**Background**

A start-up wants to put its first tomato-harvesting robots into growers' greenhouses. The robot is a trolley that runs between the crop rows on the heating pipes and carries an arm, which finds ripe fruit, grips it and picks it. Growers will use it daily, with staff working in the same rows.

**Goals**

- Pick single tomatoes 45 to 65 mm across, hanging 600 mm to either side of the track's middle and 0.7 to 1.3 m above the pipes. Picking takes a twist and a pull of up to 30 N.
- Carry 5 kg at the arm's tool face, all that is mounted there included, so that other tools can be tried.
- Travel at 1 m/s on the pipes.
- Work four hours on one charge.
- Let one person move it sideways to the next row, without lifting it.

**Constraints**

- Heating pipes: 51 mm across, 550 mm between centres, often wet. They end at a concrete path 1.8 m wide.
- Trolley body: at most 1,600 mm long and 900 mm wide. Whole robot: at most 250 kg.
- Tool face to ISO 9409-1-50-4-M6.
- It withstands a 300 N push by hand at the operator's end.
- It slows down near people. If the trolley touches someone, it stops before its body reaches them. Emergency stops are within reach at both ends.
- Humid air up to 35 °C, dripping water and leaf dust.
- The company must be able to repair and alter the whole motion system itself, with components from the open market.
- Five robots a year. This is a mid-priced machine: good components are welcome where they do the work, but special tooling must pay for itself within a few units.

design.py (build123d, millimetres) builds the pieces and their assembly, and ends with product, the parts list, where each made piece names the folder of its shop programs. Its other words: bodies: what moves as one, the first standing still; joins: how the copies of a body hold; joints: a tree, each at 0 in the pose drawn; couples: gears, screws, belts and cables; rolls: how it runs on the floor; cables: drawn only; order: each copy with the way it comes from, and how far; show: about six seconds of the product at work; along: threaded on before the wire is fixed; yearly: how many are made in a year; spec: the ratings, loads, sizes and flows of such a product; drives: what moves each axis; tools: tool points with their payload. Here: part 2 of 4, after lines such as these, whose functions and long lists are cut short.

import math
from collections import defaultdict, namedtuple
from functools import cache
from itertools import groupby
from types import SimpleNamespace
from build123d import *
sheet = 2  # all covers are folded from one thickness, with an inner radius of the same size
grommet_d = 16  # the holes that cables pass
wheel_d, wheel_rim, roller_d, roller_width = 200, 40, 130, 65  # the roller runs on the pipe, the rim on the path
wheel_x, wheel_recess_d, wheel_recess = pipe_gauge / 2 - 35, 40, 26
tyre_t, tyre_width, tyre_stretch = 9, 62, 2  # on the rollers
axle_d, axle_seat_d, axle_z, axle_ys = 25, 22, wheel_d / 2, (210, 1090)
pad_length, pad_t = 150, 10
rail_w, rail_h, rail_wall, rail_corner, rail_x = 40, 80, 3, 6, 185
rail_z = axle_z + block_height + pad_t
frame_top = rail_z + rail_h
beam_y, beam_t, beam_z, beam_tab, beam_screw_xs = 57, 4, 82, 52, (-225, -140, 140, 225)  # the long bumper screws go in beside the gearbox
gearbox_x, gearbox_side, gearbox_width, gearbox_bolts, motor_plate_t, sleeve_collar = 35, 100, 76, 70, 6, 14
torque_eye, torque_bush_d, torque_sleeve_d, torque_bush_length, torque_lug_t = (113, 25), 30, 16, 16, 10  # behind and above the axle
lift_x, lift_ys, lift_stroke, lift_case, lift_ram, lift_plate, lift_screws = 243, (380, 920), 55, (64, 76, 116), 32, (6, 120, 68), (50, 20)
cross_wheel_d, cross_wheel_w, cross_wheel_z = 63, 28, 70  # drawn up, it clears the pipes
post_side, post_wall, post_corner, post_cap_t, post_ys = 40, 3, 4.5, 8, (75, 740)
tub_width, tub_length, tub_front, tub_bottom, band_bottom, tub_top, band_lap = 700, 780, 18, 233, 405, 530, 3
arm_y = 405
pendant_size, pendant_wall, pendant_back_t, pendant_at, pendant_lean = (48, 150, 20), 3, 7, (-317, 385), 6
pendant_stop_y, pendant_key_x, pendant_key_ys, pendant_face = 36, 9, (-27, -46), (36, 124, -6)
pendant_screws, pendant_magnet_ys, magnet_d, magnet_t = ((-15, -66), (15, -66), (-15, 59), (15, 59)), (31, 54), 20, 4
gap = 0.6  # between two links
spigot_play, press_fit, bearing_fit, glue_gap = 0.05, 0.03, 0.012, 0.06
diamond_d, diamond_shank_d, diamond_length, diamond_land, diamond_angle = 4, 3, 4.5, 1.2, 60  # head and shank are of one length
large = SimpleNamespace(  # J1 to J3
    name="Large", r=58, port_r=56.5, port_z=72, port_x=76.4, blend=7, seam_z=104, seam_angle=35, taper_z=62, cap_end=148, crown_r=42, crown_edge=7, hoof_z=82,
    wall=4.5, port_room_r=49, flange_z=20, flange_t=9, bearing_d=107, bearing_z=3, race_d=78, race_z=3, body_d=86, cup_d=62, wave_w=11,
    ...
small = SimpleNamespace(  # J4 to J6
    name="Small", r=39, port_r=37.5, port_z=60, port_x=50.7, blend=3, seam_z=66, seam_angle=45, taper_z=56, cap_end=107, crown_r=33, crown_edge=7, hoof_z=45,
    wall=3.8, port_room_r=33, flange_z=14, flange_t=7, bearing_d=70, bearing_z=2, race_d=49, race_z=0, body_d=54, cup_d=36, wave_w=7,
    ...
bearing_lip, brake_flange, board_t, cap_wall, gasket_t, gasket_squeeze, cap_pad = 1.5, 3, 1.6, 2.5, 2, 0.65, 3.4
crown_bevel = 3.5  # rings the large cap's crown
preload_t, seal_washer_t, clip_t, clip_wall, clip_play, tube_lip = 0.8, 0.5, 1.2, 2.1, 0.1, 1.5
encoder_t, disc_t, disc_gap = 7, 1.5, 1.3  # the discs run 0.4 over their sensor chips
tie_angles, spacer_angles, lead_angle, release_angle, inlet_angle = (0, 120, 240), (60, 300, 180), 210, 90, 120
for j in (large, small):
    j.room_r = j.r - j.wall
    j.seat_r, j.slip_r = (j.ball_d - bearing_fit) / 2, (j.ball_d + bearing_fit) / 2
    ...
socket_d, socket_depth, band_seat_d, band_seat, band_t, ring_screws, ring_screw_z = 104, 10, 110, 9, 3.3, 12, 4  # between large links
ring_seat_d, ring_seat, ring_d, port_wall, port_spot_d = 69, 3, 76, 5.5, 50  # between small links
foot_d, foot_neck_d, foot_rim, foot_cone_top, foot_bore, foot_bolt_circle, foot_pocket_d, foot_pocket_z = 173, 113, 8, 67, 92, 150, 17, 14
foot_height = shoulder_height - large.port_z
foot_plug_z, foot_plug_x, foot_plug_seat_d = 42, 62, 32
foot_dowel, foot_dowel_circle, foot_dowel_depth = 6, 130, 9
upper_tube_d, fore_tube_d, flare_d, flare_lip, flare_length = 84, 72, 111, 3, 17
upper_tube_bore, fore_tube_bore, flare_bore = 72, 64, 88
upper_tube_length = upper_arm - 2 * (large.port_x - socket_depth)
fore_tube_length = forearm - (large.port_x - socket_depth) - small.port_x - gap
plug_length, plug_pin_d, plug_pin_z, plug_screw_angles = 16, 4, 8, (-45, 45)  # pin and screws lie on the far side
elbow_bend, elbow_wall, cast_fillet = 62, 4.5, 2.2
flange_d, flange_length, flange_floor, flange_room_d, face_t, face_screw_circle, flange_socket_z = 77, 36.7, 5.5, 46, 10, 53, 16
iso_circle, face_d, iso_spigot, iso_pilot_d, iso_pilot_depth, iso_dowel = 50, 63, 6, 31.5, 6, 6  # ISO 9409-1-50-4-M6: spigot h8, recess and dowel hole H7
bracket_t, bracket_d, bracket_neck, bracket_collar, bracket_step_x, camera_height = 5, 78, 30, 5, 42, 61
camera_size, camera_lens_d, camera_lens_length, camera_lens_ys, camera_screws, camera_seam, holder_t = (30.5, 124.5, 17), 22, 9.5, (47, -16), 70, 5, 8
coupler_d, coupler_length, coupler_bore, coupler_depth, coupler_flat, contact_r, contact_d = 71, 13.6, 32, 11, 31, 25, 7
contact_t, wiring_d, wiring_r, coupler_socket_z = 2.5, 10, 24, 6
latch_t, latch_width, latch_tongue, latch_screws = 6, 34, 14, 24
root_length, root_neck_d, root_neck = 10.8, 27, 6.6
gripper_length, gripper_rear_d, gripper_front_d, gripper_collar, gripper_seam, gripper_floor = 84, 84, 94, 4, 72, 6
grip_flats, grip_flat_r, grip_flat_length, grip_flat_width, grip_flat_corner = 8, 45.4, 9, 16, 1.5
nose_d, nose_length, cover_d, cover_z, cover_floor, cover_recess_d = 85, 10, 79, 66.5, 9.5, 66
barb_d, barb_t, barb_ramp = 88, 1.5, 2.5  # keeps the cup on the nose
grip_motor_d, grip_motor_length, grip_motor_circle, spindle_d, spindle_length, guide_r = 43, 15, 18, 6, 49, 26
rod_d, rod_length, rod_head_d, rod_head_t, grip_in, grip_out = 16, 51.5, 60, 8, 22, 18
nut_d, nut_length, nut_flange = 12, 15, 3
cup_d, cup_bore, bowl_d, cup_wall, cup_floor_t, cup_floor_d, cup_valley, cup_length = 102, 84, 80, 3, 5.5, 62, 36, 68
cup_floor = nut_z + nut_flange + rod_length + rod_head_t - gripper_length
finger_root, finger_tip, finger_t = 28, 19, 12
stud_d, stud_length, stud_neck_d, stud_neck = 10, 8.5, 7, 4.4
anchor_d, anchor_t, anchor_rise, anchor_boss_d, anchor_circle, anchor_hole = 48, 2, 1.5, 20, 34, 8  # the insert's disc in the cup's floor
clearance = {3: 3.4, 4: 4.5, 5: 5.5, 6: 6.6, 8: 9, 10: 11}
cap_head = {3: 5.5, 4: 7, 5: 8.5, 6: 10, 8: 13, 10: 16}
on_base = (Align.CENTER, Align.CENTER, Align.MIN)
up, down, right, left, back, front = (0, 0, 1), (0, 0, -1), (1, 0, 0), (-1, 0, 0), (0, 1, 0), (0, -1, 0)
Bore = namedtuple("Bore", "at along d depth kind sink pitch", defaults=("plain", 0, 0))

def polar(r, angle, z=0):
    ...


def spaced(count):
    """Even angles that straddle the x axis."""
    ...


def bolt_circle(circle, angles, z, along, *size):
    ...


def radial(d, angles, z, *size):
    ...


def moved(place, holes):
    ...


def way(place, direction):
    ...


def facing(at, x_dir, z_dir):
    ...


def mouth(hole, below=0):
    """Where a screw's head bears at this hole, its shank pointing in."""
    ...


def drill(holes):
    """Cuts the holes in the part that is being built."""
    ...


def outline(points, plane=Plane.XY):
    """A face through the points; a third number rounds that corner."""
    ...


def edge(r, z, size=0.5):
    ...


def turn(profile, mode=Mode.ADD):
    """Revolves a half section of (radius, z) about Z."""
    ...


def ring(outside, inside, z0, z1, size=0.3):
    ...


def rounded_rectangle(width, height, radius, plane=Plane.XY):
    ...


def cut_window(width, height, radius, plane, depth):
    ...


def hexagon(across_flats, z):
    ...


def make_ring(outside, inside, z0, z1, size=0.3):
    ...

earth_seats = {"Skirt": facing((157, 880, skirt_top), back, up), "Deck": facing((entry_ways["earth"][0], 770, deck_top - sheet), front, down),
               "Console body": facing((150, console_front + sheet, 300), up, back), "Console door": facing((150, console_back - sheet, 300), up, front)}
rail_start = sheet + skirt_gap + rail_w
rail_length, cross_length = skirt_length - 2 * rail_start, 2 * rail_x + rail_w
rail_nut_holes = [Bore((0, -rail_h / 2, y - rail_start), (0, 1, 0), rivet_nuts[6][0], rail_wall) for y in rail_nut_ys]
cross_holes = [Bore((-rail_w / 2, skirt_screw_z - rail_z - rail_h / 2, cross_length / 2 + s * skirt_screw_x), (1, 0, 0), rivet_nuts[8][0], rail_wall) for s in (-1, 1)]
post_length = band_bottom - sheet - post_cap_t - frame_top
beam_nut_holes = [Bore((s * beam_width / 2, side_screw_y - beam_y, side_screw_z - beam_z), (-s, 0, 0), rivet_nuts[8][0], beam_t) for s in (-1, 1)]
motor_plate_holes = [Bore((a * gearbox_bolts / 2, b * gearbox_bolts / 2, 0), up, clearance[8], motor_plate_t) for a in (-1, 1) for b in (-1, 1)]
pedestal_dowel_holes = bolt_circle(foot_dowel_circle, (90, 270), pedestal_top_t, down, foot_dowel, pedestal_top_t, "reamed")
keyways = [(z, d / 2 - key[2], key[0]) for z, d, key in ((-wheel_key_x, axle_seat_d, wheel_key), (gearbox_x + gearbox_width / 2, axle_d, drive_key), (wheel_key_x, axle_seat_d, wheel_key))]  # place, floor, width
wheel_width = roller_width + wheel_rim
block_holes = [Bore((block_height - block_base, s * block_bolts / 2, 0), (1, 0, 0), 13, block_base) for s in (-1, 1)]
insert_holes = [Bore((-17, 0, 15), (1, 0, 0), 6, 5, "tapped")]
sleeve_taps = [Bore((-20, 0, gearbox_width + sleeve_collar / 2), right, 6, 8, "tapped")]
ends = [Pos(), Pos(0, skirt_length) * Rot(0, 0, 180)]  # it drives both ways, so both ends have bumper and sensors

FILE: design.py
def panel_neck(d, height):
    """A round front on an M16 x 1 neck."""
    return [(0, -18), edge(8, -18), (8, 0), (d / 2, 0), edge(d / 2, height, 1.5), (0, height)]


def make_key_switch():
    with BuildPart() as switch:
        turn(panel_neck(28, 10))
        extrude(rounded_rectangle(22, 3, 1), 30)
    return switch.part


def make_charge_gauge():
    with BuildPart() as gauge:
        turn(panel_neck(56, 14))
        drill([Bore((0, 0, 14), down, 46, 1)])
    return gauge.part


def make_charge_socket():
    with BuildPart() as socket:
        turn(panel_neck(30, 12))
        drill([Bore((0, 0, 12), down, 20, 9)])
    return socket.part


# ---- Pendant: y runs up its face, z out of it, from the shell's back
pendant_width, pendant_height, pendant_depth = pendant_size
pendant_place = Pos(pendant_at[0], tub_front - pendant_back_t, pendant_at[1]) * Rot(90, 0, 0) * Rot(0, 0, -pendant_lean)
pendant_gland = [Bore((0, -pendant_height / 2, pendant_depth / 2 - 1.5), (0, 1, 0), 12.4, pendant_wall)]
pendant_head = pendant_back_t - 2.5
pendant_slot = Plane((0, pendant_height / 2 - 6, 0))


def make_pendant_shell():
    with BuildPart() as shell:
        extrude(rounded_rectangle(pendant_width, pendant_height, 7), pendant_depth)
        fillet(shell.edges().group_by(Axis.Z)[-1], 3)
        extrude(rounded_rectangle(pendant_width - 2 * pendant_wall, pendant_height - 18, 4, Plane((0, -6, 0))), pendant_depth - pendant_wall, mode=Mode.SUBTRACT)
        with Locations(*pendant_screws):
            Cylinder(4, pendant_depth - pendant_wall, align=on_base)
        with BuildSketch(Plane.XY.offset(pendant_depth)):
            with Locations((0, pendant_face[2])):
                SlotOverall(pendant_face[1] + 0.6, pendant_face[0] + 0.6, rotation=90)
        extrude(amount=-1, mode=Mode.SUBTRACT)
        cut_window(28, 4, 1.9, pendant_slot, pendant_depth)
        cut_window(12, 3, 1, Plane((0, -8, 0)), pendant_depth)
        drill([Bore((0, pendant_stop_y, pendant_depth), down, 16.5, pendant_wall), *pendant_gland, *[Bore((x, y, 0), up, 2.3, 10) for x, y in pendant_screws]])
    return shell.part


def make_pendant_back():
    with BuildPart() as back:
        extrude(rounded_rectangle(pendant_width, pendant_height, 7), -pendant_back_t)
        cut_window(28, 4, 1.9, pendant_slot, pendant_back_t)
        drill([Bore((x, y, -pendant_back_t), up, d, depth) for d, depth in ((3.4, pendant_back_t), (6.2, pendant_head)) for x, y in pendant_screws])
        drill([Bore((0, y, -pendant_back_t), up, magnet_d + 0.4, magnet_t) for y in pendant_magnet_ys])
    return back.part


def make_keypad():
    with BuildPart() as keypad:
        with BuildSketch():
            with Locations((0, pendant_face[2])):
                SlotOverall(pendant_face[1], pendant_face[0], rotation=90)
            with Locations((0, pendant_stop_y)):
                Circle(8.5, mode=Mode.SUBTRACT)
        extrude(amount=1)
        with Locations(*[(s * pendant_key_x, y, 1) for s in (-1, 1) for y in pendant_key_ys]):
            Cone(5.5, 4.5, 1.5, align=on_base)
    return keypad.part


def make_stop_collar():
    with BuildPart() as collar:
        turn(panel_neck(33, 11))
    return collar.part


def make_stop_button():
    with BuildPart() as button:
        turn([(0, 11), (10, 11), (10, 17), (15, 18), (15, 27, 4), (0, 29)])
    return button.part


def make_magnet():
    with BuildPart() as magnet:
        turn([(0, 0), edge(magnet_d / 2, 0, 0.2), edge(magnet_d / 2, magnet_t, 0.2), (0, magnet_t)])
    return magnet.part


def make_gland(d, across_flats, length, bore):
    nut_r = 0.56 * across_flats
    with BuildPart() as gland:
        turn([(bore / 2, -8), (d / 2, -8), (d / 2, 5.5), (nut_r, 5.5), (nut_r, length - 6), (0.4 * across_flats, length), (bore / 2, length)])
        extrude(hexagon(across_flats, 0), 3.5)
        drill([Bore((0, 0, 4), down, bore, 5)])
    return gland.part


# ---- Arm links. In a joint, z runs from the gap into the housing and x toward the side port
sink_d = 7
sunk = (sink_d - 6.72) / 2  # ISO 10642 M3, a little under the face
spigot_r = (socket_d - spigot_play) / 2


@cache
def socket_tool():
    """What is cut from a large link's end, whose face is z = 0: the socket and the seat of the band."""
    with BuildPart() as tool:
        turn([(0, -socket_depth), (large.port_r + 1.5, -socket_depth), (large.port_r + 1.5, 5), (0, 5)])
        turn([(socket_d / 2, -socket_depth), (large.port_r + 1.5, -socket_depth), (large.port_r + 1.5, -band_seat), (band_seat_d / 2, -band_seat), (band_seat_d / 2, 0), edge(socket_d / 2, 0)], Mode.SUBTRACT)
    return tool.part


socket_holes = radial(band_seat_d, spaced(ring_screws), -ring_screw_z, clearance[3], 4, "plain", sink_d)


def spigot_holes(z, kind="tapped", depth=8.5):
    return radial(2 * spigot_r, spaced(ring_screws), z, 3, depth, kind)


def port_of(j):
    """The face of a housing's port: z looks out of it, x along the joint's axis."""
    return Plane((j.port_x, 0, j.port_z), x_dir=up, z_dir=(1, 0, 0)).location


def seam_of(j, lift=0):
    return Plane((0, 0, j.seam_z), x_dir=(0, 1, 0), z_dir=way(Rot(0, -j.seam_angle, 0), up)).offset(lift)


def barrel(j, start, end, wall=0, crown=0):
    """A joint's outer body from z = start to end: straight, then drawn in toward the crown. With a wall, the room inside it."""
    run, drop = j.cap_end - j.taper_z, j.r - j.crown_r
    sweep_r = (run**2 + drop**2) / (2 * drop)
    tip = (j.r - sweep_r + math.sqrt((sweep_r - wall) ** 2 - (end - j.taper_z) ** 2), end)
    with BuildPart() as body:
        with BuildSketch(Plane.YZ.rotated((0, 0, 90))) as half:
            with BuildLine():
                Polyline(tip, (0, end), (0, start), (j.r - wall, start), (j.r - wall, j.taper_z))
                TangentArc((j.r - wall, j.taper_z), tip, tangent=(0, 1))
            make_face()
            if crown:
                fillet(half.vertices().sort_by_distance((*tip, 0))[0], crown)
        revolve(axis=Axis.Z)
    return body.part


@cache
def housing_skin(size, stock=0):
    """The barrel and its port, blended, cut off aslant for the cap."""
    j = {"Large": large, "Small": small}[size]
    with BuildPart() as skin:
        add(barrel(j, gap - stock, j.cap_end + 8))
        with Locations(port_of(j) * Pos(0, 0, -j.port_x)):
            Cylinder(j.port_r, j.port_x + stock, align=on_base)
        fillet([e for e in skin.edges() if e.geom_type not in (GeomType.LINE, GeomType.CIRCLE)], j.blend)
        split(bisect_by=seam_of(j, stock), keep=Keep.BOTTOM)
    return skin.part


def housing_room(j, stock=0, prints=0):
    """The cored room, with the ring that carries the reducer left standing."""
    front, back = j.flange_z - stock, j.flange_z + j.flange_t
    reach = j.port_x + stock + prints if j is large else j.port_x - port_wall - 1.6
    with BuildPart() as port:
        Cylinder(j.port_room_r, reach, align=on_base)
        if j is small:
            fillet(port.edges().sort_by(Axis.Z)[-1], cast_fillet)
    with BuildPart() as room:
        add(barrel(j, back, j.cap_end + prints, j.wall))
        fillet(room.edges().filter_by(GeomType.CIRCLE).sort_by(Axis.Z)[0], cast_fillet)
        with Locations(port_of(j) * Pos(0, 0, -j.port_x)):
            add(port.part)
        with Locations((0, 0, back)):
            Cylinder(j.r - 1, back, align=(Align.CENTER, Align.CENTER, Align.MAX), mode=Mode.SUBTRACT)
        bore, seat = j.body_d / 2 + 0.05 - stock, j.bearing_d / 2 + 0.2 - stock
        turn([(0, -stock - prints), (seat, -stock - prints), (seat, front, cast_fillet) if stock else (seat, front), (bore, front), (bore, back + 1), (0, back + 1)])
    return room.part


def housing_taps(j):
    return bolt_circle(j.bolt_circle, spaced(j.bolts), j.flange_z, up, j.bolt, j.flange_t, "tapped")


def dowel_at(j, z, *size):
    """The hole for the head or the shank of the diamond pin that clocks a joint's output."""
    return Bore((j.out_circle / 2, 0, z), *size)


def wall_holes(z, along):
    """In the wall that a small joint's output is screwed to."""
    return [*bolt_circle(small.out_circle, spaced(small.out_bolts), z, along, clearance[small.out_bolt], port_wall), dowel_at(small, z, along, diamond_d, port_wall, "reamed")]


def make_housing(j):
    with BuildPart() as housing:
        add(housing_skin(j.name))
        add(housing_room(j), mode=Mode.SUBTRACT)
        turn([(0, gap), (j.bearing_d / 2 + 0.7, gap), (j.bearing_d / 2 + 0.2, gap + 0.5), (0, gap + 0.5)], Mode.SUBTRACT)
        drill(housing_taps(j))
        if j is large:
            with Locations(port_of(j)):
                add(socket_tool(), mode=Mode.SUBTRACT)
            drill(moved(port_of(j), socket_holes))
        else:
            with Locations(port_of(j)):
                add(make_ring(2 * j.port_r + 4, ring_seat_d, -ring_seat, 1, 0.01), mode=Mode.SUBTRACT)
            drill(moved(port_of(j), [Bore((0, 0, 0), down, j.pilot_d, port_wall + 2), Bore((0, 0, -port_wall - 2), up, port_spot_d, 2, "seat"), *wall_holes(0, down)]))
    return housing.part


def cap_holes(j):
    """From the seats of the screw heads inward: two through the crown, one through the hoof."""
    return [*bolt_circle(2 * j.spacer_r, spacer_angles[:2], j.post_z + cap_pad, down, clearance[3], cap_pad), Bore((5 - j.r, 0, j.hoof_z), (1, 0, 0), clearance[3], j.r - 5 - j.body_d / 2 + 1)]


def make_cap(j):
    holes = cap_holes(j)
    with BuildPart() as room:
        add(barrel(j, 0, j.cap_end - cap_wall, cap_wall, j.crown_edge - cap_wall))
        with Locations(*[mouth(h, h.depth) for h in holes]):
            Cylinder(5.3, 30, align=on_base, mode=Mode.SUBTRACT)
    with BuildPart() as cap:
        add(barrel(j, 1, j.cap_end, 0, 0 if j is large else j.crown_edge))
        if j is large:
            chamfer(cap.faces().sort_by(Axis.Z)[-1].edges(), crown_bevel)
        split(bisect_by=seam_of(j, gasket_t - gasket_squeeze), keep=Keep.TOP)
        chamfer(cap.faces().filter_by(seam_of(j))[0].edges(), 0.6)
        add(room.part, mode=Mode.SUBTRACT)
        with Locations((0, 0, j.motor_z)):
            Cylinder(j.body_d / 2, j.motor_length, align=on_base, mode=Mode.SUBTRACT)
        drill(holes + [Bore(h.at, tuple(-Vector(h.along)), 7.5, 20, "seat") for h in holes])
    return cap.part


def make_gasket(j):  # closed-cell foam, squeezed by a third
    with BuildPart() as shell:
        with Locations(seam_of(j).location.inverse()):
            add(barrel(j, 0, j.cap_end + 8, 0.2))
            add(barrel(j, -1, j.cap_end + 9, 3.4), mode=Mode.SUBTRACT)
    with BuildPart() as gasket:
        extrude(section(shell.part, Plane.XY, mode=Mode.PRIVATE), gasket_t, dir=up)
    return gasket.part


band_width, band_bore = band_seat + gap - 0.35, band_seat_d - 2.2  # stretched by 2 %


def make_band():
    with BuildPart() as band:
        Cylinder(band_bore / 2 + band_t, band_width, align=on_base)
        Cylinder(band_bore / 2, band_width, align=on_base, mode=Mode.SUBTRACT)
    return band.part


gap_ring_profile = ring(ring_d, ring_seat_d + 0.15, 0, ring_seat + gap - 0.2, 0.4)  # floats on its seat, shut in between two links


def make_gap_ring():
    with BuildPart() as seal:
        turn(gap_ring_profile)
    return seal.part


foot_profile = [edge(foot_bore / 2, 0, 1), edge(foot_d / 2, 0, 1), (foot_d / 2, foot_rim, 6), (foot_neck_d / 2, foot_cone_top, 20), (foot_neck_d / 2, foot_height - band_seat), (band_seat_d / 2, foot_height - band_seat),
                (band_seat_d / 2, foot_height), edge(socket_d / 2, foot_height), (socket_d / 2, foot_height - socket_depth), edge(foot_bore / 2, foot_height - socket_depth)]
foot_holes = bolt_circle(foot_bolt_circle, spaced(4), foot_pocket_z, down, clearance[8], foot_pocket_z)
foot_dowel_holes = [h._replace(at=(*h.at[:2], 0), along=up, depth=foot_dowel_depth, kind="dowel") for h in pedestal_dowel_holes]
foot_plug_hole = Bore((foot_plug_x, 0, foot_plug_z), (-1, 0, 0), 20, 18, "tapped")


def make_foot():
    with BuildPart() as foot:
        turn(foot_profile)
        for angle in spaced(4):
            with BuildSketch(Plane(polar(foot_bolt_circle / 2 + 10, angle, foot_pocket_z))):
                SlotCenterToCenter(20, foot_pocket_d, rotation=angle)
            extrude(amount=foot_cone_top - foot_pocket_z, mode=Mode.SUBTRACT)
        drill([*foot_holes, *foot_dowel_holes, Bore(foot_plug_hole.at, (1, 0, 0), foot_plug_seat_d, 30, "seat"), foot_plug_hole, *moved(Pos(0, 0, foot_height), socket_holes)])
    return foot.part


def flared_end(d):
    """A tube's outside from its spigot to the waist."""
    lip = socket_depth + gap
    return [edge(spigot_r, 0), (spigot_r, lip), (flare_d / 2, lip), (flare_d / 2, lip + flare_lip, 4), (d / 2, lip + flare_lip + flare_length, 20)]


def flare_inside(bore):
    return [(bore / 2, socket_depth + flare_lip + flare_length - 2), (flare_bore / 2, socket_depth + 2), (flare_bore / 2, 0)]


def flipped(points, length):
    return [(p[0], length - p[1], *p[2:]) for p in points[::-1]]


upper_tube_profile = [*flared_end(upper_tube_d), *flipped(flared_end(upper_tube_d), upper_tube_length), *flipped(flare_inside(upper_tube_bore), upper_tube_length), *flare_inside(upper_tube_bore)]
upper_tube_holes = spigot_holes(socket_depth - ring_screw_z) + spigot_holes(upper_tube_length - socket_depth + ring_screw_z)
plug_seat_r = fore_tube_bore / 2 + 1
fore_tube_profile = [*flared_end(fore_tube_d), edge(fore_tube_d / 2, fore_tube_length), edge(plug_seat_r, fore_tube_length), (plug_seat_r, fore_tube_length - plug_length),
                     (fore_tube_bore / 2, fore_tube_length - plug_length), *flare_inside(fore_tube_bore)]
fore_tube_wall = fore_tube_d / 2 - plug_seat_r
plug_screw_holes = radial(fore_tube_d, [180 + a for a in plug_screw_angles], fore_tube_length - plug_pin_z, clearance[3], fore_tube_wall + 0.5, "plain", sink_d)
plug_pin_hole = radial(fore_tube_d, [180], fore_tube_length - plug_pin_z, plug_pin_d, fore_tube_wall + 0.5, "reamed")[0]  # drilled in one jig with the ring screws' holes: it sets J4 parallel to J3
fore_tube_holes = [*spigot_holes(socket_depth - ring_screw_z), *plug_screw_holes, plug_pin_hole]
plug_side_holes = [*radial(2 * plug_seat_r, plug_screw_angles, -gap - plug_pin_z, 3, 8, "blind"), *radial(2 * plug_seat_r, [0], -gap - plug_pin_z, plug_pin_d, 7.2, "dowel")]
plug_profile = [edge(8, -plug_length - gap, 1), edge(plug_seat_r - glue_gap / 2, -plug_length - gap, 0.8), edge(plug_seat_r - glue_gap / 2, 0), ((small.pilot_d - spigot_play) / 2, 0), edge((small.pilot_d - spigot_play) / 2, 2), edge(8, 2, 1)]
plug_holes = [*bolt_circle(small.out_circle, spaced(small.out_bolts), 0, down, small.out_bolt, small.out_thread, "blind"), dowel_at(small, 0, down, diamond_shank_d, 5, "dowel")]


def make_upper_tube():
    with BuildPart() as tube:
        turn(upper_tube_profile)
        drill(upper_tube_holes)
    return tube.part


def make_fore_tube():
    with BuildPart() as tube:
        turn(fore_tube_profile)
        drill(fore_tube_holes)
    return tube.part


def make_fore_plug():
    with BuildPart() as plug:
        turn(plug_profile)
        drill(plug_holes + plug_side_holes)
    return plug.part


elbow_ports = [Pos(0, 0, large.port_x), Plane((large.port_x, 0, 0), x_dir=up, z_dir=(1, 0, 0)).location]
elbow_straight = large.port_x - elbow_bend - 1
elbow_step = [(large.port_r - elbow_wall, -elbow_straight), (large.port_room_r, -socket_depth - 0.5)]  # up to the shoulder of each socket


def elbow_body(outside, inside=0, reach=large.port_x):
    """A quarter bend with a straight end toward z and one toward x."""
    with BuildPart() as body:
        with BuildLine(Plane.XZ) as path:
            FilletPolyline((0, reach), (0, 0), (reach, 0), radius=elbow_bend)
        with BuildSketch(Plane.XY.offset(reach)):
            Circle(outside)
            if inside:
                Circle(inside, mode=Mode.SUBTRACT)
        sweep(path=path.line)
    return body.part


def make_elbow():
    with BuildPart() as collar:
        turn([*elbow_step, (large.port_room_r, 0), (large.port_r - 2, 0), (large.port_r - 2, -elbow_straight)])
    with BuildPart() as elbow:
        add(elbow_body(large.port_r, large.port_r - elbow_wall))
        with Locations(*elbow_ports):
            add(collar.part)
            add(socket_tool(), mode=Mode.SUBTRACT)
        drill([h for port in elbow_ports for h in moved(port, socket_holes)])
    return elbow.part


# ---- Joint modules
output_profile = [edge(large.tube_d / 2 + 1, -socket_depth, 1), edge(spigot_r, -socket_depth), edge(spigot_r, 0), (large.race_d / 2 - 1, 0), edge(large.race_d / 2 - 1, large.race_z),
                  ((large.pilot_d - spigot_play) / 2, large.race_z), edge((large.pilot_d - spigot_play) / 2, large.race_z + 2), (large.tube_d / 2 + 1, large.race_z + 2)]
output_head = large.out_bolt + 0.5
output_pin_hole = dowel_at(large, -socket_depth, up, diamond_shank_d, socket_depth + large.race_z, "reamed")
output_holes = [*bolt_circle(large.out_circle, spaced(large.out_bolts), -socket_depth, up, clearance[large.out_bolt], socket_depth + large.race_z),
                *bolt_circle(large.out_circle, spaced(large.out_bolts), -socket_depth, up, cap_head[large.out_bolt] + 1, output_head, "seat"), output_pin_hole]
output_taps = spigot_holes(-ring_screw_z, "blind", 8.5)


def make_output_flange():
    with BuildPart() as flange:
        turn(output_profile)
        drill(output_holes + output_taps)
    return flange.part


def raceway(j, r):
    middle, half = (j.bearing_z + j.flange_z) / 2, (j.flange_z - j.bearing_z) / 5
    return [(r, middle - half), (r - half, middle), (r, middle + half)]


def bearing_holes(j):
    return bolt_circle(j.bolt_circle, spaced(j.bolts), j.bearing_z, up, clearance[j.bolt], j.flange_z - j.bearing_z)


def make_outer_race(j):
    """The crossed roller bearing's outer ring, with its rollers and shaft seal."""
    r = j.race_d / 2 + 0.1
    with BuildPart() as race:
        turn([(r, j.bearing_z), *raceway(j, r), (r, j.flange_z), edge(j.bearing_d / 2, j.flange_z), edge(j.bearing_d / 2, j.bearing_z)])
        drill(bearing_holes(j) + [h._replace(d=cap_head[j.bolt] + 0.6, depth=j.bolt + 0.5) for h in bearing_holes(j)])
    return race.part


def race_taps(j):
    return bolt_circle(j.out_circle, spaced(j.out_bolts), j.race_z, up, j.out_bolt, j.out_thread, "blind")


def make_inner_race(j):
    """Bored to order for the cable tube, which stops on a lip."""
    r, bore, lip, pilot, seat = j.race_d / 2, (j.tube_d + glue_gap) / 2, j.tube_d / 2 - j.tube_wall, j.pilot_d / 2, tube_start(j)
    centring = [(pilot, seat - tube_lip), edge(pilot, j.race_z)] if j is large else [edge(pilot - spigot_play / 2, seat - tube_lip), (pilot - spigot_play / 2, 0)]
    with BuildPart() as race:
        turn([(bore, seat), (lip, seat), (lip, seat - tube_lip, 1), *centring, (r, j.race_z), *raceway(j, r), (r, j.flange_z), edge(bore, j.flange_z)])
        drill([*race_taps(j), dowel_at(j, j.race_z, up, j.race_pin, 5, "dowel")])
    return race.part


def spline_taps(j):
    """For the tie screws, which hold only motor and brake; the joint's torque leaves the reducer by the screws through its outer ring."""
    return bolt_circle(j.tie_circle, tie_angles, j.motor_z, down, j.tie, j.tie_length - j.motor_length - j.shield_t - brake_flange + 2, "blind")


def make_circular_spline(j):
    teeth = j.cup_d / 2 + 0.1
    with BuildPart() as spline:
        turn([(teeth + 2, j.flange_z), (j.body_d / 2, j.flange_z), edge(j.body_d / 2, j.motor_z), edge(teeth, j.motor_z), (teeth, j.wave_z), (teeth + 2, j.wave_z - 2)])
        drill(spline_taps(j))
    return spline.part


def make_flexspline(j):
    r, bore, rim = j.cup_d / 2, j.tube_d / 2 + 1, j.wave_z + j.wave_w
    with BuildPart() as cup:
        turn([(bore, j.flange_z), (r, j.flange_z, 1.5), (r, rim), (r - 0.8, rim), (r - 0.8, j.flange_z + 2), (bore, j.flange_z + 2)])
    return cup.part


def make_wave_generator(j):
    """Pressed on by its open face, until its hub stops on the front bearing's inner ring."""
    r, bore, hub, z0, z1 = j.cup_d / 2 - 0.9, (j.shaft_d - press_fit) / 2, j.collar_d / 2, j.wave_z, j.wave_z + j.wave_w
    with BuildPart() as cam:
        turn([edge(bore, z0), (r - 4, z0), (r - 4, z0 + 1), (r - 1, z0 + 1), (r - 1, z0), (r, z0), (r, z1), (r - 1, z1), (r - 1, z1 - 1), (r - 4, z1 - 1), (r - 4, z1),
              (hub, z1), (hub, j.motor_z), edge(bore, j.motor_z, 0.3)])
    return cam.part


def motor_housing_profile(j):
    lip, pilot = (j.ball_d + j.ball_split) / 4, (j.cup_d + 0.2 - spigot_play) / 2
    return [(lip, j.motor_z - bearing_lip), edge(pilot, j.motor_z - bearing_lip), (pilot, j.motor_z), edge(j.body_d / 2, j.motor_z), edge(j.body_d / 2, j.shield_z), edge(j.stator_d / 2, j.shield_z),
            (j.stator_d / 2, j.stack_z), (j.stator_d / 2 - 1.5, j.stack_z), (j.stator_d / 2 - 1.5, j.bulkhead_z), edge(j.seat_r, j.bulkhead_z, 0.3), (j.seat_r, j.motor_z), (lip, j.motor_z)]


def tie_holes(j, z, depth):
    return bolt_circle(j.tie_circle, tie_angles, z, down, clearance[j.tie], depth)


def lead_z(j):
    return j.shield_z - bearing_lip - j.lead


def hoof_taps(j):
    return radial(j.body_d, [180], j.hoof_z, 3, (j.body_d - j.stator_d) / 2 + 0.5, "tapped")


def lead_slot(j):
    """The way of the motor's lead, out through the housing's rear face and up past the shield: width, floor, and middle of the notch's round end."""
    width = j.lead + 2
    return width, lead_z(j) - j.lead / 2 - 0.5, j.body_d / 2 - 1.5 * j.lead + 0.5

def cut_lead_slot(j, r, z0, z1):
    with BuildSketch(Plane(polar(r + 10, lead_angle, z0))) as slot:
        SlotCenterToCenter(20, lead_slot(j)[0], rotation=lead_angle)
    extrude(slot.sketch, z1 - z0, mode=Mode.SUBTRACT)


def make_motor_housing(j):
    with BuildPart() as housing:
        turn(motor_housing_profile(j))
        with Locations((0, 0, j.clip_z)):
            Cylinder(j.clip_groove_d / 2, clip_t + clip_play, align=on_base, mode=Mode.SUBTRACT)
        cut_lead_slot(j, j.stator_d / 2 - 4, lead_slot(j)[1], j.shield_z)
        drill(tie_holes(j, j.shield_z, j.motor_length) + hoof_taps(j))
    return housing.part


def make_retaining_ring(j):
    """Holds the front bearing against the wave generator's thrust."""
    return make_ring(j.clip_groove_d - 0.05, j.clip_groove_d - 2 * clip_wall, 0, clip_t, 0.1)


def shield_profile(j):
    lip, pilot, front = (j.ball_d + j.ball_split) / 4, (j.stator_d - spigot_play) / 2, j.shield_z - bearing_lip
    floor = front + j.ball_w + preload_t
    return [edge(j.slip_r, front), edge(pilot, front), (pilot, j.shield_z), edge(j.body_d / 2, j.shield_z), edge(j.body_d / 2, j.brake_z), edge(lip, j.brake_z), (lip, floor), (j.slip_r, floor)]


def make_preload_washer(j):  # flat, at its fitted height
    return make_ring(j.ball_d - 0.4, (j.ball_d + j.ball_split) / 2 - 1, 0, preload_t, 0.1)


def spacer_taps(j):
    return bolt_circle(2 * j.spacer_r, spacer_angles, j.brake_z, down, 3, j.shield_t + bearing_lip, "tapped")


def make_shield(j):
    with BuildPart() as shield:
        turn(shield_profile(j))
        cut_lead_slot(j, lead_slot(j)[2], j.shield_z, j.brake_z)
        drill(tie_holes(j, j.brake_z, j.shield_t) + spacer_taps(j))
    return shield.part


def rotor_shaft_profile(j, stock=0):
    """Both journals are ground to k5; stock is what turning leaves on them."""
    r, collar, front, back = (j.shaft_d + bearing_fit) / 2 + stock, j.collar_d / 2, j.motor_z + j.ball_w, j.shield_z - bearing_lip
    return [edge(j.shaft_bore / 2, j.wave_z, 0.3), edge(r, j.wave_z, 0.5 + stock), (r, front), edge(collar, front, 0.3), edge(collar, back, 0.3), (r, back), edge(r, j.shaft_end, 0.5 + stock),
            edge(j.tube_d / 2 + 1, j.shaft_end, 0.3), (j.tube_d / 2 + 1, j.shaft_end - j.bush), (j.shaft_bore / 2, j.shaft_end - j.bush)]


def make_rotor_shaft(j):
    with BuildPart() as shaft:
        turn(rotor_shaft_profile(j))
    return shaft.part


def make_tube_bush(j):
    """Steadies the cable tube's free end in the rotor shaft, and keeps the reducer's grease from the board."""
    return make_ring(j.tube_d + 2 + press_fit, j.tube_d + 0.08, j.shaft_end - j.bush, j.shaft_end, 0.2)


def make_stator(j):
    r, bore, z0, z1 = (j.stator_d - glue_gap) / 2, j.rotor_d / 2 + 0.5, j.stack_z, j.stack_z + j.stack
    with BuildPart() as stator:
        turn([(bore, z0), (bore + 0.5, z0), (bore + 0.5, z0 - j.winding, 1), (r - 2, z0 - j.winding, 1), (r - 2, z0), edge(r, z0), edge(r, z1),
              (r - 2, z1), (r - 2, z1 + j.winding, 1), (bore + 0.5, z1 + j.winding, 1), (bore + 0.5, z1), (bore, z1)])
    return stator.part


def make_rotor(j):
    return make_ring(j.rotor_d, j.collar_d + glue_gap, j.stack_z, j.stack_z + j.stack)


def ball_track(j, r):
    middle, half = j.ball_w / 2, j.ball_w / 7
    return [(r, middle - half), (r - half, middle), (r, middle + half)]


def make_ball_inner(j):
    r, bore = j.ball_split / 2, j.shaft_d / 2
    with BuildPart() as inner:
        turn([edge(bore, 0, 0.3), (r, 0), *ball_track(j, r), (r, j.ball_w), edge(bore, j.ball_w, 0.3)])
    return inner.part


def make_ball_outer(j):
    """With its balls, cage and shields."""
    r = j.ball_split / 2 + 0.05
    with BuildPart() as outer:
        turn([edge(j.ball_d / 2, 0, 0.3), (r, 0), *ball_track(j, r), (r, j.ball_w), edge(j.ball_d / 2, j.ball_w, 0.3)])
    return outer.part


def brake_disc(j, play):
    hub, disc, z = j.shaft_d / 2 + 2.5 + play, j.brake_d / 2 - 3 + play, j.brake_z + brake_flange
    return [(hub, z - play), (disc, z - play), (disc, z + 2 + play), (hub, z + 2 + play)]


def make_brake(j):
    """Magnet body, spring-loaded armature and friction plate, on three ears."""
    hub, top = j.shaft_d / 2 + 2.6, j.brake_z + j.brake_length
    with BuildPart() as brake:
        with BuildSketch(Plane.XY.offset(j.brake_z)):
            with PolarLocations(j.body_d / 4, len(tie_angles)):
                RectangleRounded(j.body_d / 2 - 1, cap_head[j.tie] + 4, 2.5)
        extrude(amount=brake_flange)
        turn([(0, j.brake_z), (j.brake_d / 2, j.brake_z), edge(j.brake_d / 2, top), (0, top)])
        turn([(0, j.brake_z), (hub, j.brake_z), *brake_disc(j, 0.1), (hub, top), (0, top)], Mode.SUBTRACT)
        drill(tie_holes(j, j.brake_z + brake_flange, brake_flange))
    return brake.part


def make_brake_disc(j):  # the hub stops on the rear bearing's inner ring; the disc floats on its splines, and is drawn as one with it
    bore, neck, hub = (j.shaft_d - press_fit) / 2, j.collar_d / 2, j.shaft_d / 2 + 2.5
    z0, z1 = j.shield_z - bearing_lip + j.ball_w, j.brake_z + j.brake_hub
    with BuildPart() as disc:
        turn([edge(bore, z0, 0.3), (neck, z0), (neck, j.brake_z + 1), (hub, j.brake_z + 1), *brake_disc(j, 0), (hub, z1), edge(bore, z1)])
    return disc.part


def make_motor_encoder(j):
    """A nonius disc on a steel cap, which stops on the shaft's end. Its fine poles reach 1 mm, so the sensor across the board doesn't feel them."""
    bore, hub, low, top = (j.shaft_d + glue_gap) / 2, j.shaft_d / 2 + 2, j.brake_z + j.brake_hub + 1, j.shaft_end + disc_t
    with BuildPart() as encoder:
        turn([edge(bore, low), (hub, low), (hub, j.shaft_end - 1), (j.disc_d / 2, j.shaft_end - 1), (j.disc_d / 2, top), (j.shaft_bore / 2, top), (j.shaft_bore / 2, j.shaft_end), (bore, j.shaft_end)])
    return encoder.part


def encoder_taps(j):
    return radial(j.tube_d + 9, [180], j.encoder_z + encoder_t / 2, 3, 4.7, "tapped")


def make_output_encoder(j):  # stops on the tube's end, where its round mouth guards the harness; comes off by its set screw, so that the board can be changed
    bore, mouth_r, hub, top = (j.tube_d + glue_gap) / 2, j.tube_d / 2 - j.tube_wall, j.tube_d / 2 + 4.5, j.encoder_z + encoder_t
    with BuildPart() as encoder:
        turn([edge(bore, j.encoder_z), (j.disc_d / 2, j.encoder_z), (j.disc_d / 2, j.encoder_z + disc_t), (hub, j.encoder_z + disc_t), edge(hub, top), (mouth_r, top, 1.2), (mouth_r, j.tube_end), (bore, j.tube_end)])
        drill(encoder_taps(j))
    return encoder.part


def tube_start(j):
    return tube_lip + (j.race_z + 2.5 if j is large else -2)


def cable_tube_profile(j):
    return ring(j.tube_d, j.tube_d - 2 * j.tube_wall, 0, j.tube_end - tube_start(j))


def make_cable_tube(j):
    with BuildPart() as tube:
        turn(cable_tube_profile(j))
    return tube.part


def board_holes(j):
    return [Bore((0, 0, 0), up, j.tube_d + 2, board_t), *bolt_circle(2 * j.spacer_r, spacer_angles, 0, up, 3.2, board_t)]


def make_drive_board(j):
    with BuildPart() as board:
        Cylinder(j.board_d / 2, board_t, align=on_base)
        drill(board_holes(j))
    return board.part


def make_arm_socket():
    with BuildPart() as socket:
        turn([(0, -12), edge(10, -12, 1), (10, 0), edge(15, 0), edge(15, 17, 1), (12, 17), edge(12, 27, 1), (0, 27)])
    return socket.part


def make_arm_plug():
    with BuildPart() as plug:
        turn([(0, 27), (12, 27), (12, 18), edge(16, 18, 1), edge(16, 44, 1), (13.5, 44), (13.5, 60), (9, 74), (0, 74)])
        with Locations((0, 0, 22)), PolarLocations(16, 12):
            Box(1.6, 2.5, 18, align=on_base, mode=Mode.SUBTRACT)
    return plug.part


# ---- Tool: z runs toward the fruit, x toward the camera
face_z, flange_rim = flange_length - face_t, flange_length - iso_spigot
flange_profile = [edge(small.pilot_d / 2, 0), (ring_seat_d / 2, 0), (ring_seat_d / 2, ring_seat), edge(flange_d / 2, ring_seat), edge(flange_d / 2, flange_rim), edge(face_d / 2, flange_rim),
                  (face_d / 2, face_z), edge(flange_room_d / 2, face_z), (flange_room_d / 2, flange_floor), (small.pilot_d / 2, flange_floor)]
face_screw_angles, face_dowel_angle = (20, 110, 200, 290), 80
flange_taps = bolt_circle(face_screw_circle, face_screw_angles, face_z, down, 3, 7, "blind")
flange_dowel_hole = Bore(polar(face_screw_circle / 2, face_dowel_angle, face_z), down, diamond_shank_d, 5, "dowel")
usb_z, usb_grommet_d = face_z - 4.5, 6
flange_wall = (flange_d - flange_room_d) / 2 + 0.5
flange_side_holes = [*radial(flange_d, [180], flange_socket_z, 8, flange_wall, "tapped", 0, 1), *radial(flange_d, [0], usb_z, usb_grommet_d, flange_wall)]


def make_tool_flange():
    with BuildPart() as flange:
        turn(flange_profile)
        drill([*wall_holes(0, up), *flange_taps, flange_dowel_hole, *flange_side_holes])
    return flange.part


face_r = (face_d - 0.04) / 2
face_profile = [(5, 0), edge(face_r, 0, 0.8), edge(face_r, face_t), edge(iso_pilot_d / 2, face_t), (iso_pilot_d / 2, face_t - iso_pilot_depth), (5, face_t - iso_pilot_depth)]
face_screw_holes = bolt_circle(face_screw_circle, face_screw_angles, face_t, down, clearance[3], face_t, "plain", sink_d)
module_holes = bolt_circle(21, (90, 270), face_t - iso_pilot_depth, down, clearance[3], face_t - iso_pilot_depth, "plain", sink_d)
face_holes = [*bolt_circle(iso_circle, spaced(4), face_t, down, 6, face_t, "tapped"), Bore((-iso_circle / 2, 0, face_t), down, iso_dowel, face_t, "reamed"), *face_screw_holes, *module_holes,
              Bore(polar(face_screw_circle / 2, face_dowel_angle, face_t), down, diamond_d, face_t, "reamed")]
module_taps = bolt_circle(21, (90, 270), 0, down, 3, 6, "tapped")


def make_tool_face():
    with BuildPart() as face:
        turn(face_profile)
        drill(face_holes)
    return face.part


def make_tool_module():
    with BuildPart() as module:
        turn(ring(40, 8, -6, 0))
        drill(module_taps)
    return module.part


bracket_screw_holes = [Bore((camera_height, s * camera_screws / 2, 0), up, clearance[3], bracket_t) for s in (-1, 1)]
bracket_holes = [*bolt_circle(iso_circle, spaced(4), 0, up, clearance[6], bracket_t), Bore((-iso_circle / 2, 0, 0), up, iso_dowel + 0.1, bracket_t), *bracket_screw_holes]
bracket_way = Bore((camera_height, 0, 0), up, grommet_d, bracket_t)  # the USB plug passes it


def bracket_blank():
    with BuildPart() as blank:
        with BuildSketch(Plane.XY.offset(-bracket_collar)) as shape:
            Circle(bracket_d / 2)
            Rectangle(camera_height, bracket_neck, align=(Align.MIN, Align.CENTER))
            with Locations((camera_height, 0)):
                RectangleRounded(camera_size[0], camera_screws + 20, 4)
            fillet([v for v in shape.vertices() if abs(abs(v.Y) - bracket_neck / 2) < 0.01], 5)
        extrude(amount=bracket_collar + bracket_t)
        drill([h._replace(at=(*h.at[:2], -bracket_collar), depth=bracket_collar + bracket_t) for h in (Bore((0, 0, 0), up, iso_pilot_d + 0.5, 0), bracket_way)])
    return blank.part


def make_camera_bracket():
    """Its collar centres on the flange's spigot."""
    hanging = (Align.CENTER, Align.CENTER, Align.MAX)
    with BuildPart() as bracket:
        add(bracket_blank())
        Cylinder(face_d / 2 + spigot_play, bracket_collar, align=hanging, mode=Mode.SUBTRACT)
        with Locations((bracket_step_x + camera_height / 2, 0, 0)):
            Box(camera_height, 2 * camera_screws, bracket_collar, align=hanging, mode=Mode.SUBTRACT)
        drill(bracket_holes)
    return bracket.part


def make_camera_holder():
    height, length, _ = camera_size
    with BuildPart() as holder:
        extrude(rounded_rectangle(height + 4.6, length + 2, 3), holder_t)
        with Locations(*[(s * (height / 2 + 1.3), 0, holder_t) for s in (-1, 1)]):
            Box(2, 60, 9, align=on_base)
        drill([Bore((0, s * camera_screws / 2, 0), up, clearance[3], holder_t) for s in (-1, 1)] + [Bore((0, 0, 0), up, grommet_d, holder_t)])
    return holder.part


camera_taps = [Bore((0, s * camera_screws / 2, 0), up, 3, 5, "blind") for s in (-1, 1)]
camera_lens_places = [Pos(0, y, camera_size[2]) for y in camera_lens_ys]


def make_camera():
    height, length, depth = camera_size
    with BuildPart() as camera:
        extrude(rounded_rectangle(height, length, 4), depth)
        fillet(camera.edges().group_by(Axis.Z)[-1], 1.5)
        with BuildSketch(Plane.XY.offset(camera_seam)):
            RectangleRounded(height + 2, length + 2, 4)
            RectangleRounded(height - 1.2, length - 1.2, 3.4, mode=Mode.SUBTRACT)
        extrude(amount=0.8, mode=Mode.SUBTRACT)
        with BuildSketch(Plane.XZ.offset(length / 2)):
            with Locations((0, camera_seam + 4)):
                SlotOverall(16, 3.4)
        extrude(amount=-2.5, mode=Mode.SUBTRACT)
        drill(camera_taps)
    return camera.part


def make_camera_lens():
    r, top = camera_lens_d / 2, camera_lens_length
    with BuildPart() as lens:
        turn([(0, 0), (r + 1, 0), (r, 1.5), (r, top - 3.5), (r - 0.5, top - 3), (r, top - 2.5), edge(r, top), (r - 1.5, top), (6, top - 3), (3, top - 2, 5), (0, top - 2)])
    return lens.part


coupler_floor = coupler_length - coupler_depth
coupler_pilot = bracket_t + 2.5
latch_z = coupler_length - root_neck + 0.04  # pushed against the root's shoulder as its screws are tightened
latch_slot, latch_floor = latch_tongue + 0.6, latch_z - 0.3
coupler_profile = [(0, -coupler_pilot), edge((iso_pilot_d - spigot_play) / 2, -coupler_pilot), ((iso_pilot_d - spigot_play) / 2, 0), edge(coupler_d / 2, 0), edge(coupler_d / 2, coupler_length),
                   edge(coupler_bore / 2, coupler_length), (coupler_bore / 2, coupler_floor), (0, coupler_floor)]
coupler_head = 6.5
coupler_holes = [*bolt_circle(iso_circle, spaced(4), coupler_length, down, clearance[6], coupler_length), *bolt_circle(iso_circle, spaced(4), coupler_length, down, 11, coupler_head, "seat"),
                 Bore((-iso_circle / 2, 0, coupler_length), down, iso_dowel, coupler_length, "reamed"), Bore((0, -contact_r, coupler_length), down, contact_d - 2, contact_t + 1.5),
                 Bore((0, -contact_r, coupler_length), down, contact_d, contact_t, "seat")]
wiring_room = Bore((0, -wiring_r, 0), up, wiring_d, coupler_length - contact_t - 1, "seat")  # socket and contact block are soldered here; the camera bracket closes it
latch_taps = [Bore((s * latch_screws / 2, coupler_flat, latch_z + latch_t / 2), (0, -1, 0), 3, 5, "blind") for s in (-1, 1)]
coupler_set_taps = radial(coupler_d, [200, 340], latch_z + 2, 4, (coupler_d - coupler_bore) / 2 + 0.5, "tapped")  # with the latch, three catches behind the shoulder
coupler_side_holes = [*latch_taps, *coupler_set_taps, *radial(coupler_d, [270], coupler_socket_z, 8, 10, "tapped", 0, 1)]


def make_coupler():
    with BuildPart() as coupler:
        turn(coupler_profile)
        with Locations((0, coupler_flat, 0)):
            Box(coupler_d, 10, coupler_length, align=(Align.CENTER, Align.MIN, Align.MIN), mode=Mode.SUBTRACT)
        with Locations((0, 0, latch_floor)):
            Box(latch_slot, coupler_d, coupler_length, align=(Align.CENTER, Align.MIN, Align.MIN), mode=Mode.SUBTRACT)
        drill([*coupler_holes, wiring_room, *coupler_side_holes])
    return coupler.part


latch_holes = [Bore((s * latch_screws / 2, coupler_flat + 4, latch_t / 2), (0, -1, 0), clearance[3], 4) for s in (-1, 1)]
latch_half = [(latch_tongue / 2, root_neck_d / 2 + 0.5), (latch_tongue / 2, coupler_flat), (latch_width / 2, coupler_flat), (latch_width / 2, coupler_flat + 4, 2)]
latch_outline = latch_half + [(-p[0], *p[1:]) for p in latch_half[::-1]]


def make_latch():
    with BuildPart() as latch:
        extrude(outline(latch_outline), latch_t, dir=up)
        drill(latch_holes)
    return latch.part


def make_tool_socket():
    with BuildPart() as socket:
        turn([(0, -6), edge(4, -6), (4, 0), (5.5, 0), (5.5, 3), (4, 3), edge(4, 9), (0, 9)])
    return socket.part


def make_tool_plug():
    with BuildPart() as plug:
        turn([(0, 9), (4, 9), (4, 3.5), edge(5.2, 3.5), (5.2, 13), (4.8, 13), (4.8, 26), (3.5, 38), (0, 38)])
    return plug.part


root_r = (coupler_bore - spigot_play) / 2
nose_end = gripper_length + nose_length
gripper_profile = [(0, -root_length), edge(root_r, -root_length), (root_r, -root_neck), (root_neck_d / 2, -root_neck), (root_neck_d / 2, 0), edge(coupler_d / 2, 0), (coupler_d / 2, gripper_collar),
                   (gripper_rear_d / 2, gripper_collar, 3), (gripper_front_d / 2 - 0.5, gripper_seam / 2, 150), (gripper_front_d / 2 - 0.5, gripper_seam), (gripper_front_d / 2, gripper_seam), edge(gripper_front_d / 2, gripper_length), (nose_d / 2, gripper_length),
                   edge(nose_d / 2, nose_end), edge(cover_d / 2, nose_end), (cover_d / 2, gripper_floor), (0, gripper_floor)]
grip_motor_angles = (30, 150, 270)
grip_motor_holes = bolt_circle(grip_motor_circle, grip_motor_angles, -root_length, up, clearance[3], root_length + gripper_floor)
grip_motor_head = root_length - 2
grip_driver_holes = [Bore((28, s * 6, 0), up, clearance[3], gripper_floor, "plain", sink_d) for s in (-1, 1)]
gripper_holes = [*grip_motor_holes, *[h._replace(d=6, depth=grip_motor_head, kind="seat") for h in grip_motor_holes], *grip_driver_holes, Bore((0, guide_r, 0), up, 5, gripper_floor, "reamed"),
                 Bore((-iso_circle / 2, 0, 0), up, iso_dowel + 0.1, gripper_floor), Bore((0, -contact_r, 0), up, contact_d, gripper_floor)]
nose_holes = radial(nose_d, spaced(4), gripper_length + nose_length / 2, clearance[3], 5, "plain", sink_d)


def make_gripper_body():
    with BuildPart() as body:
        turn(gripper_profile)
        with BuildSketch(Plane.XY.offset(gripper_length)):
            with PolarLocations(grip_flat_r + 3, grip_flats):
                RectangleRounded(6, grip_flat_width, grip_flat_corner)
        extrude(amount=-grip_flat_length, mode=Mode.SUBTRACT)
        drill(gripper_holes + nose_holes)
    return body.part


cover_r, cover_face = (cover_d - spigot_play) / 2, cover_z + cover_floor
seal_z, seal_width, seal_d = cover_z + cover_floor / 2, 2.6, rod_d + 3.3
cover_profile = [edge(rod_d / 2, cover_z), edge(cover_r, cover_z, 0.8), (cover_r, nose_end), (barb_d / 2, nose_end), edge(barb_d / 2, nose_end + barb_t, 0.8),
                 edge(cover_recess_d / 2, nose_end + barb_t), (cover_recess_d / 2, cover_face), edge(rod_d / 2, cover_face)]
cover_taps = radial(2 * cover_r, spaced(4), gripper_length + nose_length / 2, 3, (cover_d - cover_recess_d) / 2 + 0.5, "tapped")


def make_gripper_cover():
    with BuildPart() as cover:
        turn(cover_profile)
        with Locations((0, 0, seal_z)):
            Cylinder(seal_d / 2, seal_width, mode=Mode.SUBTRACT)
        drill(cover_taps)
    return cover.part


def make_rod_seal():
    with BuildPart() as seal:
        Torus(rod_d / 2 + 1, 1)
    return seal.part


rod_r, rod_end, rod_bore, rod_bore_depth = (rod_d - 0.06) / 2, rod_length + rod_head_t, spindle_d + 1, spindle_length - 2
stud_floor = rod_end - stud_length - 0.5
rod_profile = [(rod_bore / 2, 0), edge(rod_r, 0, 0.8), (rod_r, rod_length), (rod_head_d / 2, rod_length, 2), (rod_head_d / 2, rod_end, 2), edge(stud_d / 2, rod_end, 0.8), (stud_d / 2, stud_floor),
               (0, stud_floor), (0, rod_bore_depth), (rod_bore / 2, rod_bore_depth)]
rod_tap = Bore((0, 0, 0), up, nut_d, nut_length - nut_flange + 1.5, "blind", 0, 1)  # M12 x 1
cup_screw_tap = radial(rod_head_d, [135], rod_end - rod_head_t / 2, 4, (rod_head_d - stud_d) / 2 + 0.5, "tapped")[0]  # its screw catches behind the head of the cup's stud


def make_push_rod():
    with BuildPart() as rod:
        turn(rod_profile)
        drill([rod_tap, cup_screw_tap])
    return rod.part


grip_motor_taps = bolt_circle(grip_motor_circle, grip_motor_angles, 0, up, 3, 5, "blind")
grip_driver_taps = [Bore((*h.at[:2], 0), up, 3, 6, "blind") for h in grip_driver_holes]


def make_grip_motor():
    with BuildPart() as motor:
        turn([(0, 0), edge(grip_motor_d / 2, 0, 0.8), edge(grip_motor_d / 2, grip_motor_length, 0.8), (spindle_d / 2 + 0.05, grip_motor_length), (spindle_d / 2 + 0.05, 12.05), (6.05, 12.05), (6.05, 7.95), (0, 7.95)])
        drill(grip_motor_taps)
    return motor.part


def make_spindle():
    end = grip_motor_length + spindle_length
    with BuildPart() as spindle:
        turn([(0, 8), (6, 8), (6, 12), (spindle_d / 2, 12), edge(spindle_d / 2, end), (0, end)])
    return spindle.part


def make_spindle_nut():
    with BuildPart() as nut:
        with BuildSketch():
            Circle(10)
            with Locations((0, guide_r / 2)):
                SlotCenterToCenter(guide_r, 11, rotation=90)
        extrude(amount=nut_flange)
        turn([(0, 0), (nut_d / 2, 0), edge(nut_d / 2, nut_length, 0.5), (0, nut_length)])
        drill([Bore((0, 0, 0), up, spindle_d + 0.1, nut_length), Bore((0, guide_r, 0), up, 5.15, nut_flange)])
    return nut.part


def make_grip_driver():
    with BuildPart() as driver:
        extrude(rounded_rectangle(10, 22, 2, Plane((28, 0, 0))), 36)
        drill(grip_driver_taps)
    return driver.part


bowl_r, bowl_z, bowl_rim = bowl_d / 2, cup_length - 16, cup_length - 4
cup_bowl = [(0, cup_floor), (cup_floor_d / 2 + 1, cup_floor, 5), (bowl_r, bowl_z)]
# The room behind the bowl. Its side leans by 3 degrees from the barb to the bowl, since the mould's halves shut on each other there, between the fingers
cup_room = [(0, 0), (cup_bore / 2, 0), (cup_bore / 2, nose_length), (barb_d / 2 + 0.1, nose_length), (barb_d / 2, nose_length + barb_t), (cup_bore / 2, nose_length + barb_t + barb_ramp), *cup_bowl[::-1]]


stud_r, neck_top, anchor_z = (stud_d - spigot_play) / 2, cup_floor - (rod_head_t - stud_neck) / 2, cup_floor + anchor_rise
insert_profile = [(0, cup_floor - stud_length), edge(stud_r, cup_floor - stud_length), (stud_r, cup_floor), (anchor_boss_d / 2, cup_floor), (anchor_boss_d / 2, anchor_z),
                  (anchor_d / 2, anchor_z), (anchor_d / 2, anchor_z + anchor_t), (0, anchor_z + anchor_t)]
anchor_holes = bolt_circle(anchor_circle, spaced(6), anchor_z + anchor_t, down, anchor_hole, anchor_t)


def make_cup_insert():  # primed and moulded into the cup's floor, which also runs through its holes
    with BuildPart() as insert:
        turn(insert_profile)
        add(make_ring(stud_d + 1, stud_neck_d, neck_top - stud_neck, neck_top, 0.01), mode=Mode.SUBTRACT)
        drill(anchor_holes)
    return insert.part


def make_soft_cup():
    inside = bowl_r - cup_wall
    with BuildPart() as bowl:
        turn([*cup_bowl, (bowl_r - 0.2, bowl_rim), (inside + 0.2, bowl_rim), (inside, bowl_z + 0.5, 17), (cup_floor_d / 2 - 1, cup_floor + cup_floor_t, 5), (0, cup_floor + cup_floor_t)])
        for angle in (45, 135):
            scallop = outline([(-27, cup_length), (0, cup_valley, 20), (27, cup_length)], Plane((0, 0, 0), x_dir=polar(1, angle + 90), z_dir=polar(1, angle)))
            extrude(scallop, cup_d, both=True, mode=Mode.SUBTRACT)
    middle = cup_d / 2 - 0.5 - finger_t / 2
    with BuildPart() as finger:
        for z, width, thick in ((2, finger_root, finger_t), (cup_length - 6, finger_tip, finger_t), (cup_length - 2, finger_tip - 2, finger_t - 2), (cup_length, finger_tip - 7, finger_t - 6)):
            with BuildSketch(Plane((middle, 0, z))):
                SlotOverall(width, thick, rotation=90)
        loft(ruled=True)
        with Locations(*[Plane((cup_d / 2 - 0.2, 0, cup_length - z), z_dir=(0, 1, 0)) for z in (18, 27)]):
            Cylinder(0.9, finger_root, mode=Mode.SUBTRACT)
    with BuildPart() as cup:
        turn([(cup_bore / 2 - 2, 0), (cup_d / 2 + 0.2, 0), (cup_d / 2, nose_length, 3), (cup_bore / 2 - 2, nose_length)])
        with PolarLocations(0, 4):
            add(finger.part)
        add(bowl.part)
        turn(cup_room, Mode.SUBTRACT)
        add(make_cup_insert(), mode=Mode.SUBTRACT)
    return cup.part


def make_contact_block():
    with BuildPart() as block:
        turn([(0, 0), edge(contact_d / 2 - glue_gap / 2, 0, 0.3), edge(contact_d / 2 - glue_gap / 2, contact_t, 0.3), (0, contact_t)])
    return block.part


# ---- Where each copy sits, on which body, and how it goes in. Every screw in metal gets medium threadlocker
places, bodies, joins, screw_names = defaultdict(list), defaultdict(list), [], {}
world = Pos()


def put(name, body, *locations):
    """Places copies of a piece on a body, and gives their names."""
    first = len(places[name]) + 1
    places[name] += locations
    names = [f"{name}-{k}" for k in range(first, first + len(locations))]
    bodies[body] += names
    return names


def step(names, frame=None, direction=up, travel=0):
    return {"put": names, "from": list(way(frame, direction)), "travel": travel} if frame else {"put": names}


def group(name, steps, frame, direction, travel):
    return [{"group": name, "steps": steps}, step(["@" + name], frame, direction, travel)]


def join(how, first, *others):
    """Joins the copies of each list to those of the first, one to one or all to one."""
    for names in others:
        joins.extend([first[k % len(first)], name, how] for k, name in enumerate(names))
    return others[0]


def screws(name, standard, body, frame, holes, below=0, travel=0):
    """Puts a screw in each hole, and gives the steps: parallel screws go in together."""
    screw_names[name] = standard
    travel = travel or float(standard.split("x")[-1]) + 30
    return [step(put(name, body, *[frame * mouth(h, below) for h in same]), frame, -Vector(along), travel) for along, same in groupby(holes, key=lambda h: h.along)]


def grommets(piece, frame, holes, name="Grommet", body="trolley"):
    return [step(join("press", [piece], put(name, body, frame * mouth(h))), frame, -Vector(h.along), 10) for h in holes]  # rubber, held by its lips


def set_nuts(piece, d, frame, holes):
    """Sets a rivet nut in each hole of a thin wall."""
    return [step(join("crimp", [piece], put(f"Rivet nut M{d}", "trolley", *[frame * mouth(h) for h in same])), frame, -Vector(along), 25) for along, same in groupby(holes, key=lambda h: h.along)]


def earth_point(piece, at, wall):
    stud = join("press", [piece], put("Earth stud", "trolley", at * Pos(0, 0, -wall)))
    return [step(stud, at, down, 20), step(put("Earth lug", "trolley", at), at, up, 20), step(put("Earth nut", "trolley", at * Pos(0, 0, 0.8)), at, up, 20)]


def earthed(name):
    return earth_point(name + "-1", earth_seats[name], sheet)


def both_sides(x, y, z):
    return [Pos(s * x, y, z) for s in (-1, 1)]


torque_frame = facing((gearbox_x - (motor_plate_t + torque_bush_length) / 2, axle_ys[1], axle_z), back, right)  # the face of the lug


def build_frame():
    rails = put("Frame rail", "trolley", *[at * Rot(-90, 0, 0) for at in both_sides(rail_x, rail_start, rail_z + rail_h / 2)])
    cross = facing((-cross_length / 2, rail_start - rail_w / 2, rail_z + rail_h / 2), back, right)
    tubes = put("Cross tube", "trolley", *[end * cross for end in ends])
    pads = put("Bearing pad", "trolley", *[at for y in axle_ys for at in both_sides(rail_x, y, rail_z - pad_t)])
    seats = put("Bearing pad", "trolley", *both_sides(rail_x, arm_y, frame_top))
    posts = put("Post", "trolley", *[at for y in post_ys for at in both_sides(rail_x, y, frame_top)])
    caps = put("Post cap", "trolley", *[at * Pos(0, 0, post_length) for at in places["Post"]])
    beams = put("Beam", "trolley", *[end * Pos(0, beam_y, beam_z) for end in ends])
    lug = put("Torque lug", "trolley", torque_frame * Pos(0, 0, -torque_lug_t))
    join("weld", rails, tubes, tubes[::-1], pads, seats, posts, beams, beams[::-1])  # MAG fillet welds
    join("weld", posts, caps)
    join("weld", tubes[1:], lug)
    steps = [step(rails[:1]), step(tubes[:1], world, front, 100), step(rails[1:], world, right, 100), step(tubes[1:], world, back, 100), step(pads, world, down, 100), step(beams, world, down, 100),
             step(lug, world, up, 250), step(posts + seats, world, up, 100), step(caps, world, up, 50)]
    for name, d, holes in (("Frame rail", 6, rail_nut_holes), ("Cross tube", 8, cross_holes), ("Beam", 8, beam_nut_holes)):
        for k, at in enumerate(places[name]):
            steps += set_nuts(f"{name}-{k + 1}", d, at, holes)
    return steps + [step(join("glue", posts[2:3], put("Cord grip", "trolley", world)), world, front, 50)]


def build_axle(y, body):
    """Built on the bench with its wheels, and raised into the frame: it comes out downward again with all covers in place."""
    axle = facing((0, y, axle_z), back, right)
    key_at = [axle * facing((floor, 0, z), back, right) for z, floor, _ in keyways]
    steps, fixing = [step(put("Axle", body, axle))], []
    if body == "rear axle":
        gearbox, plate_at, eye = axle * Pos(0, 0, gearbox_x), axle * Pos(0, 0, gearbox_x - motor_plate_t), torque_frame * Pos(torque_eye)
        steps += [step(put("Drive key", body, key_at[1]), world, back, 20), step(put("Gearmotor", "trolley", gearbox) + put("Gearmotor sleeve", body, gearbox), world, right, 320)]
        steps += screws("Insert set screw", "ISO4026 M6x6", body, gearbox, sleeve_taps, 1.5)
        plate = put("Motor plate", "trolley", plate_at)
        bush = join("press", plate, put("Torque bush", "trolley", eye)) + put("Torque bush sleeve", "trolley", eye)
        steps += [step(plate, world, left, 380), *screws("Gearmotor screw", "ISO4762 M8x16", "trolley", plate_at, motor_plate_holes), step(bush, world, left, 30)]
        fixing = screws("Torque screw", "ISO4762 M10x25", "trolley", eye, [Bore((0, 0, torque_bush_length), down, 10, 0)])
    for s, at in ((-1, key_at[0]), (1, key_at[2])):
        out = (s, 0, 0)
        block, hub = facing((s * rail_x, y, axle_z), up, out), facing((s * wheel_x, y, axle_z), back, out)
        end, wheel = hub * Pos(0, 0, wheel_width - wheel_recess), put("Wheel", body, hub)
        tyre = join("press", wheel, put("Tyre", body, hub * Pos(0, 0, roller_width - 1 - tyre_width)))
        steps += [step(put("Pillow block", "trolley", block) + put("Bearing insert", body, block), world, out, 220), *screws("Insert set screw", "ISO4026 M6x6", body, block, insert_holes, -1.5)]
        steps += [step(put("Key", body, at), world, back, 20), *group(wheel[0] + " with tyre", [step(wheel), step(tyre, hub, down, 70)], world, out, 150), step(put("Wheel washer", body, end), world, out, 30)]
        steps += screws("Wheel screw", "ISO4762 M10x20", body, end, [Bore((0, 0, 2.5), down, 10, 0)])
        fixing += screws("Pillow block screw", "ISO4762 M10x30", "trolley", block, block_holes)
    return group(body, steps, world, down, 250) + fixing


lift_places = [Pos(s * lift_x, y, cross_wheel_z) * Rot(0, 0, 90 - 90 * s) for y in lift_ys for s in (-1, 1)]
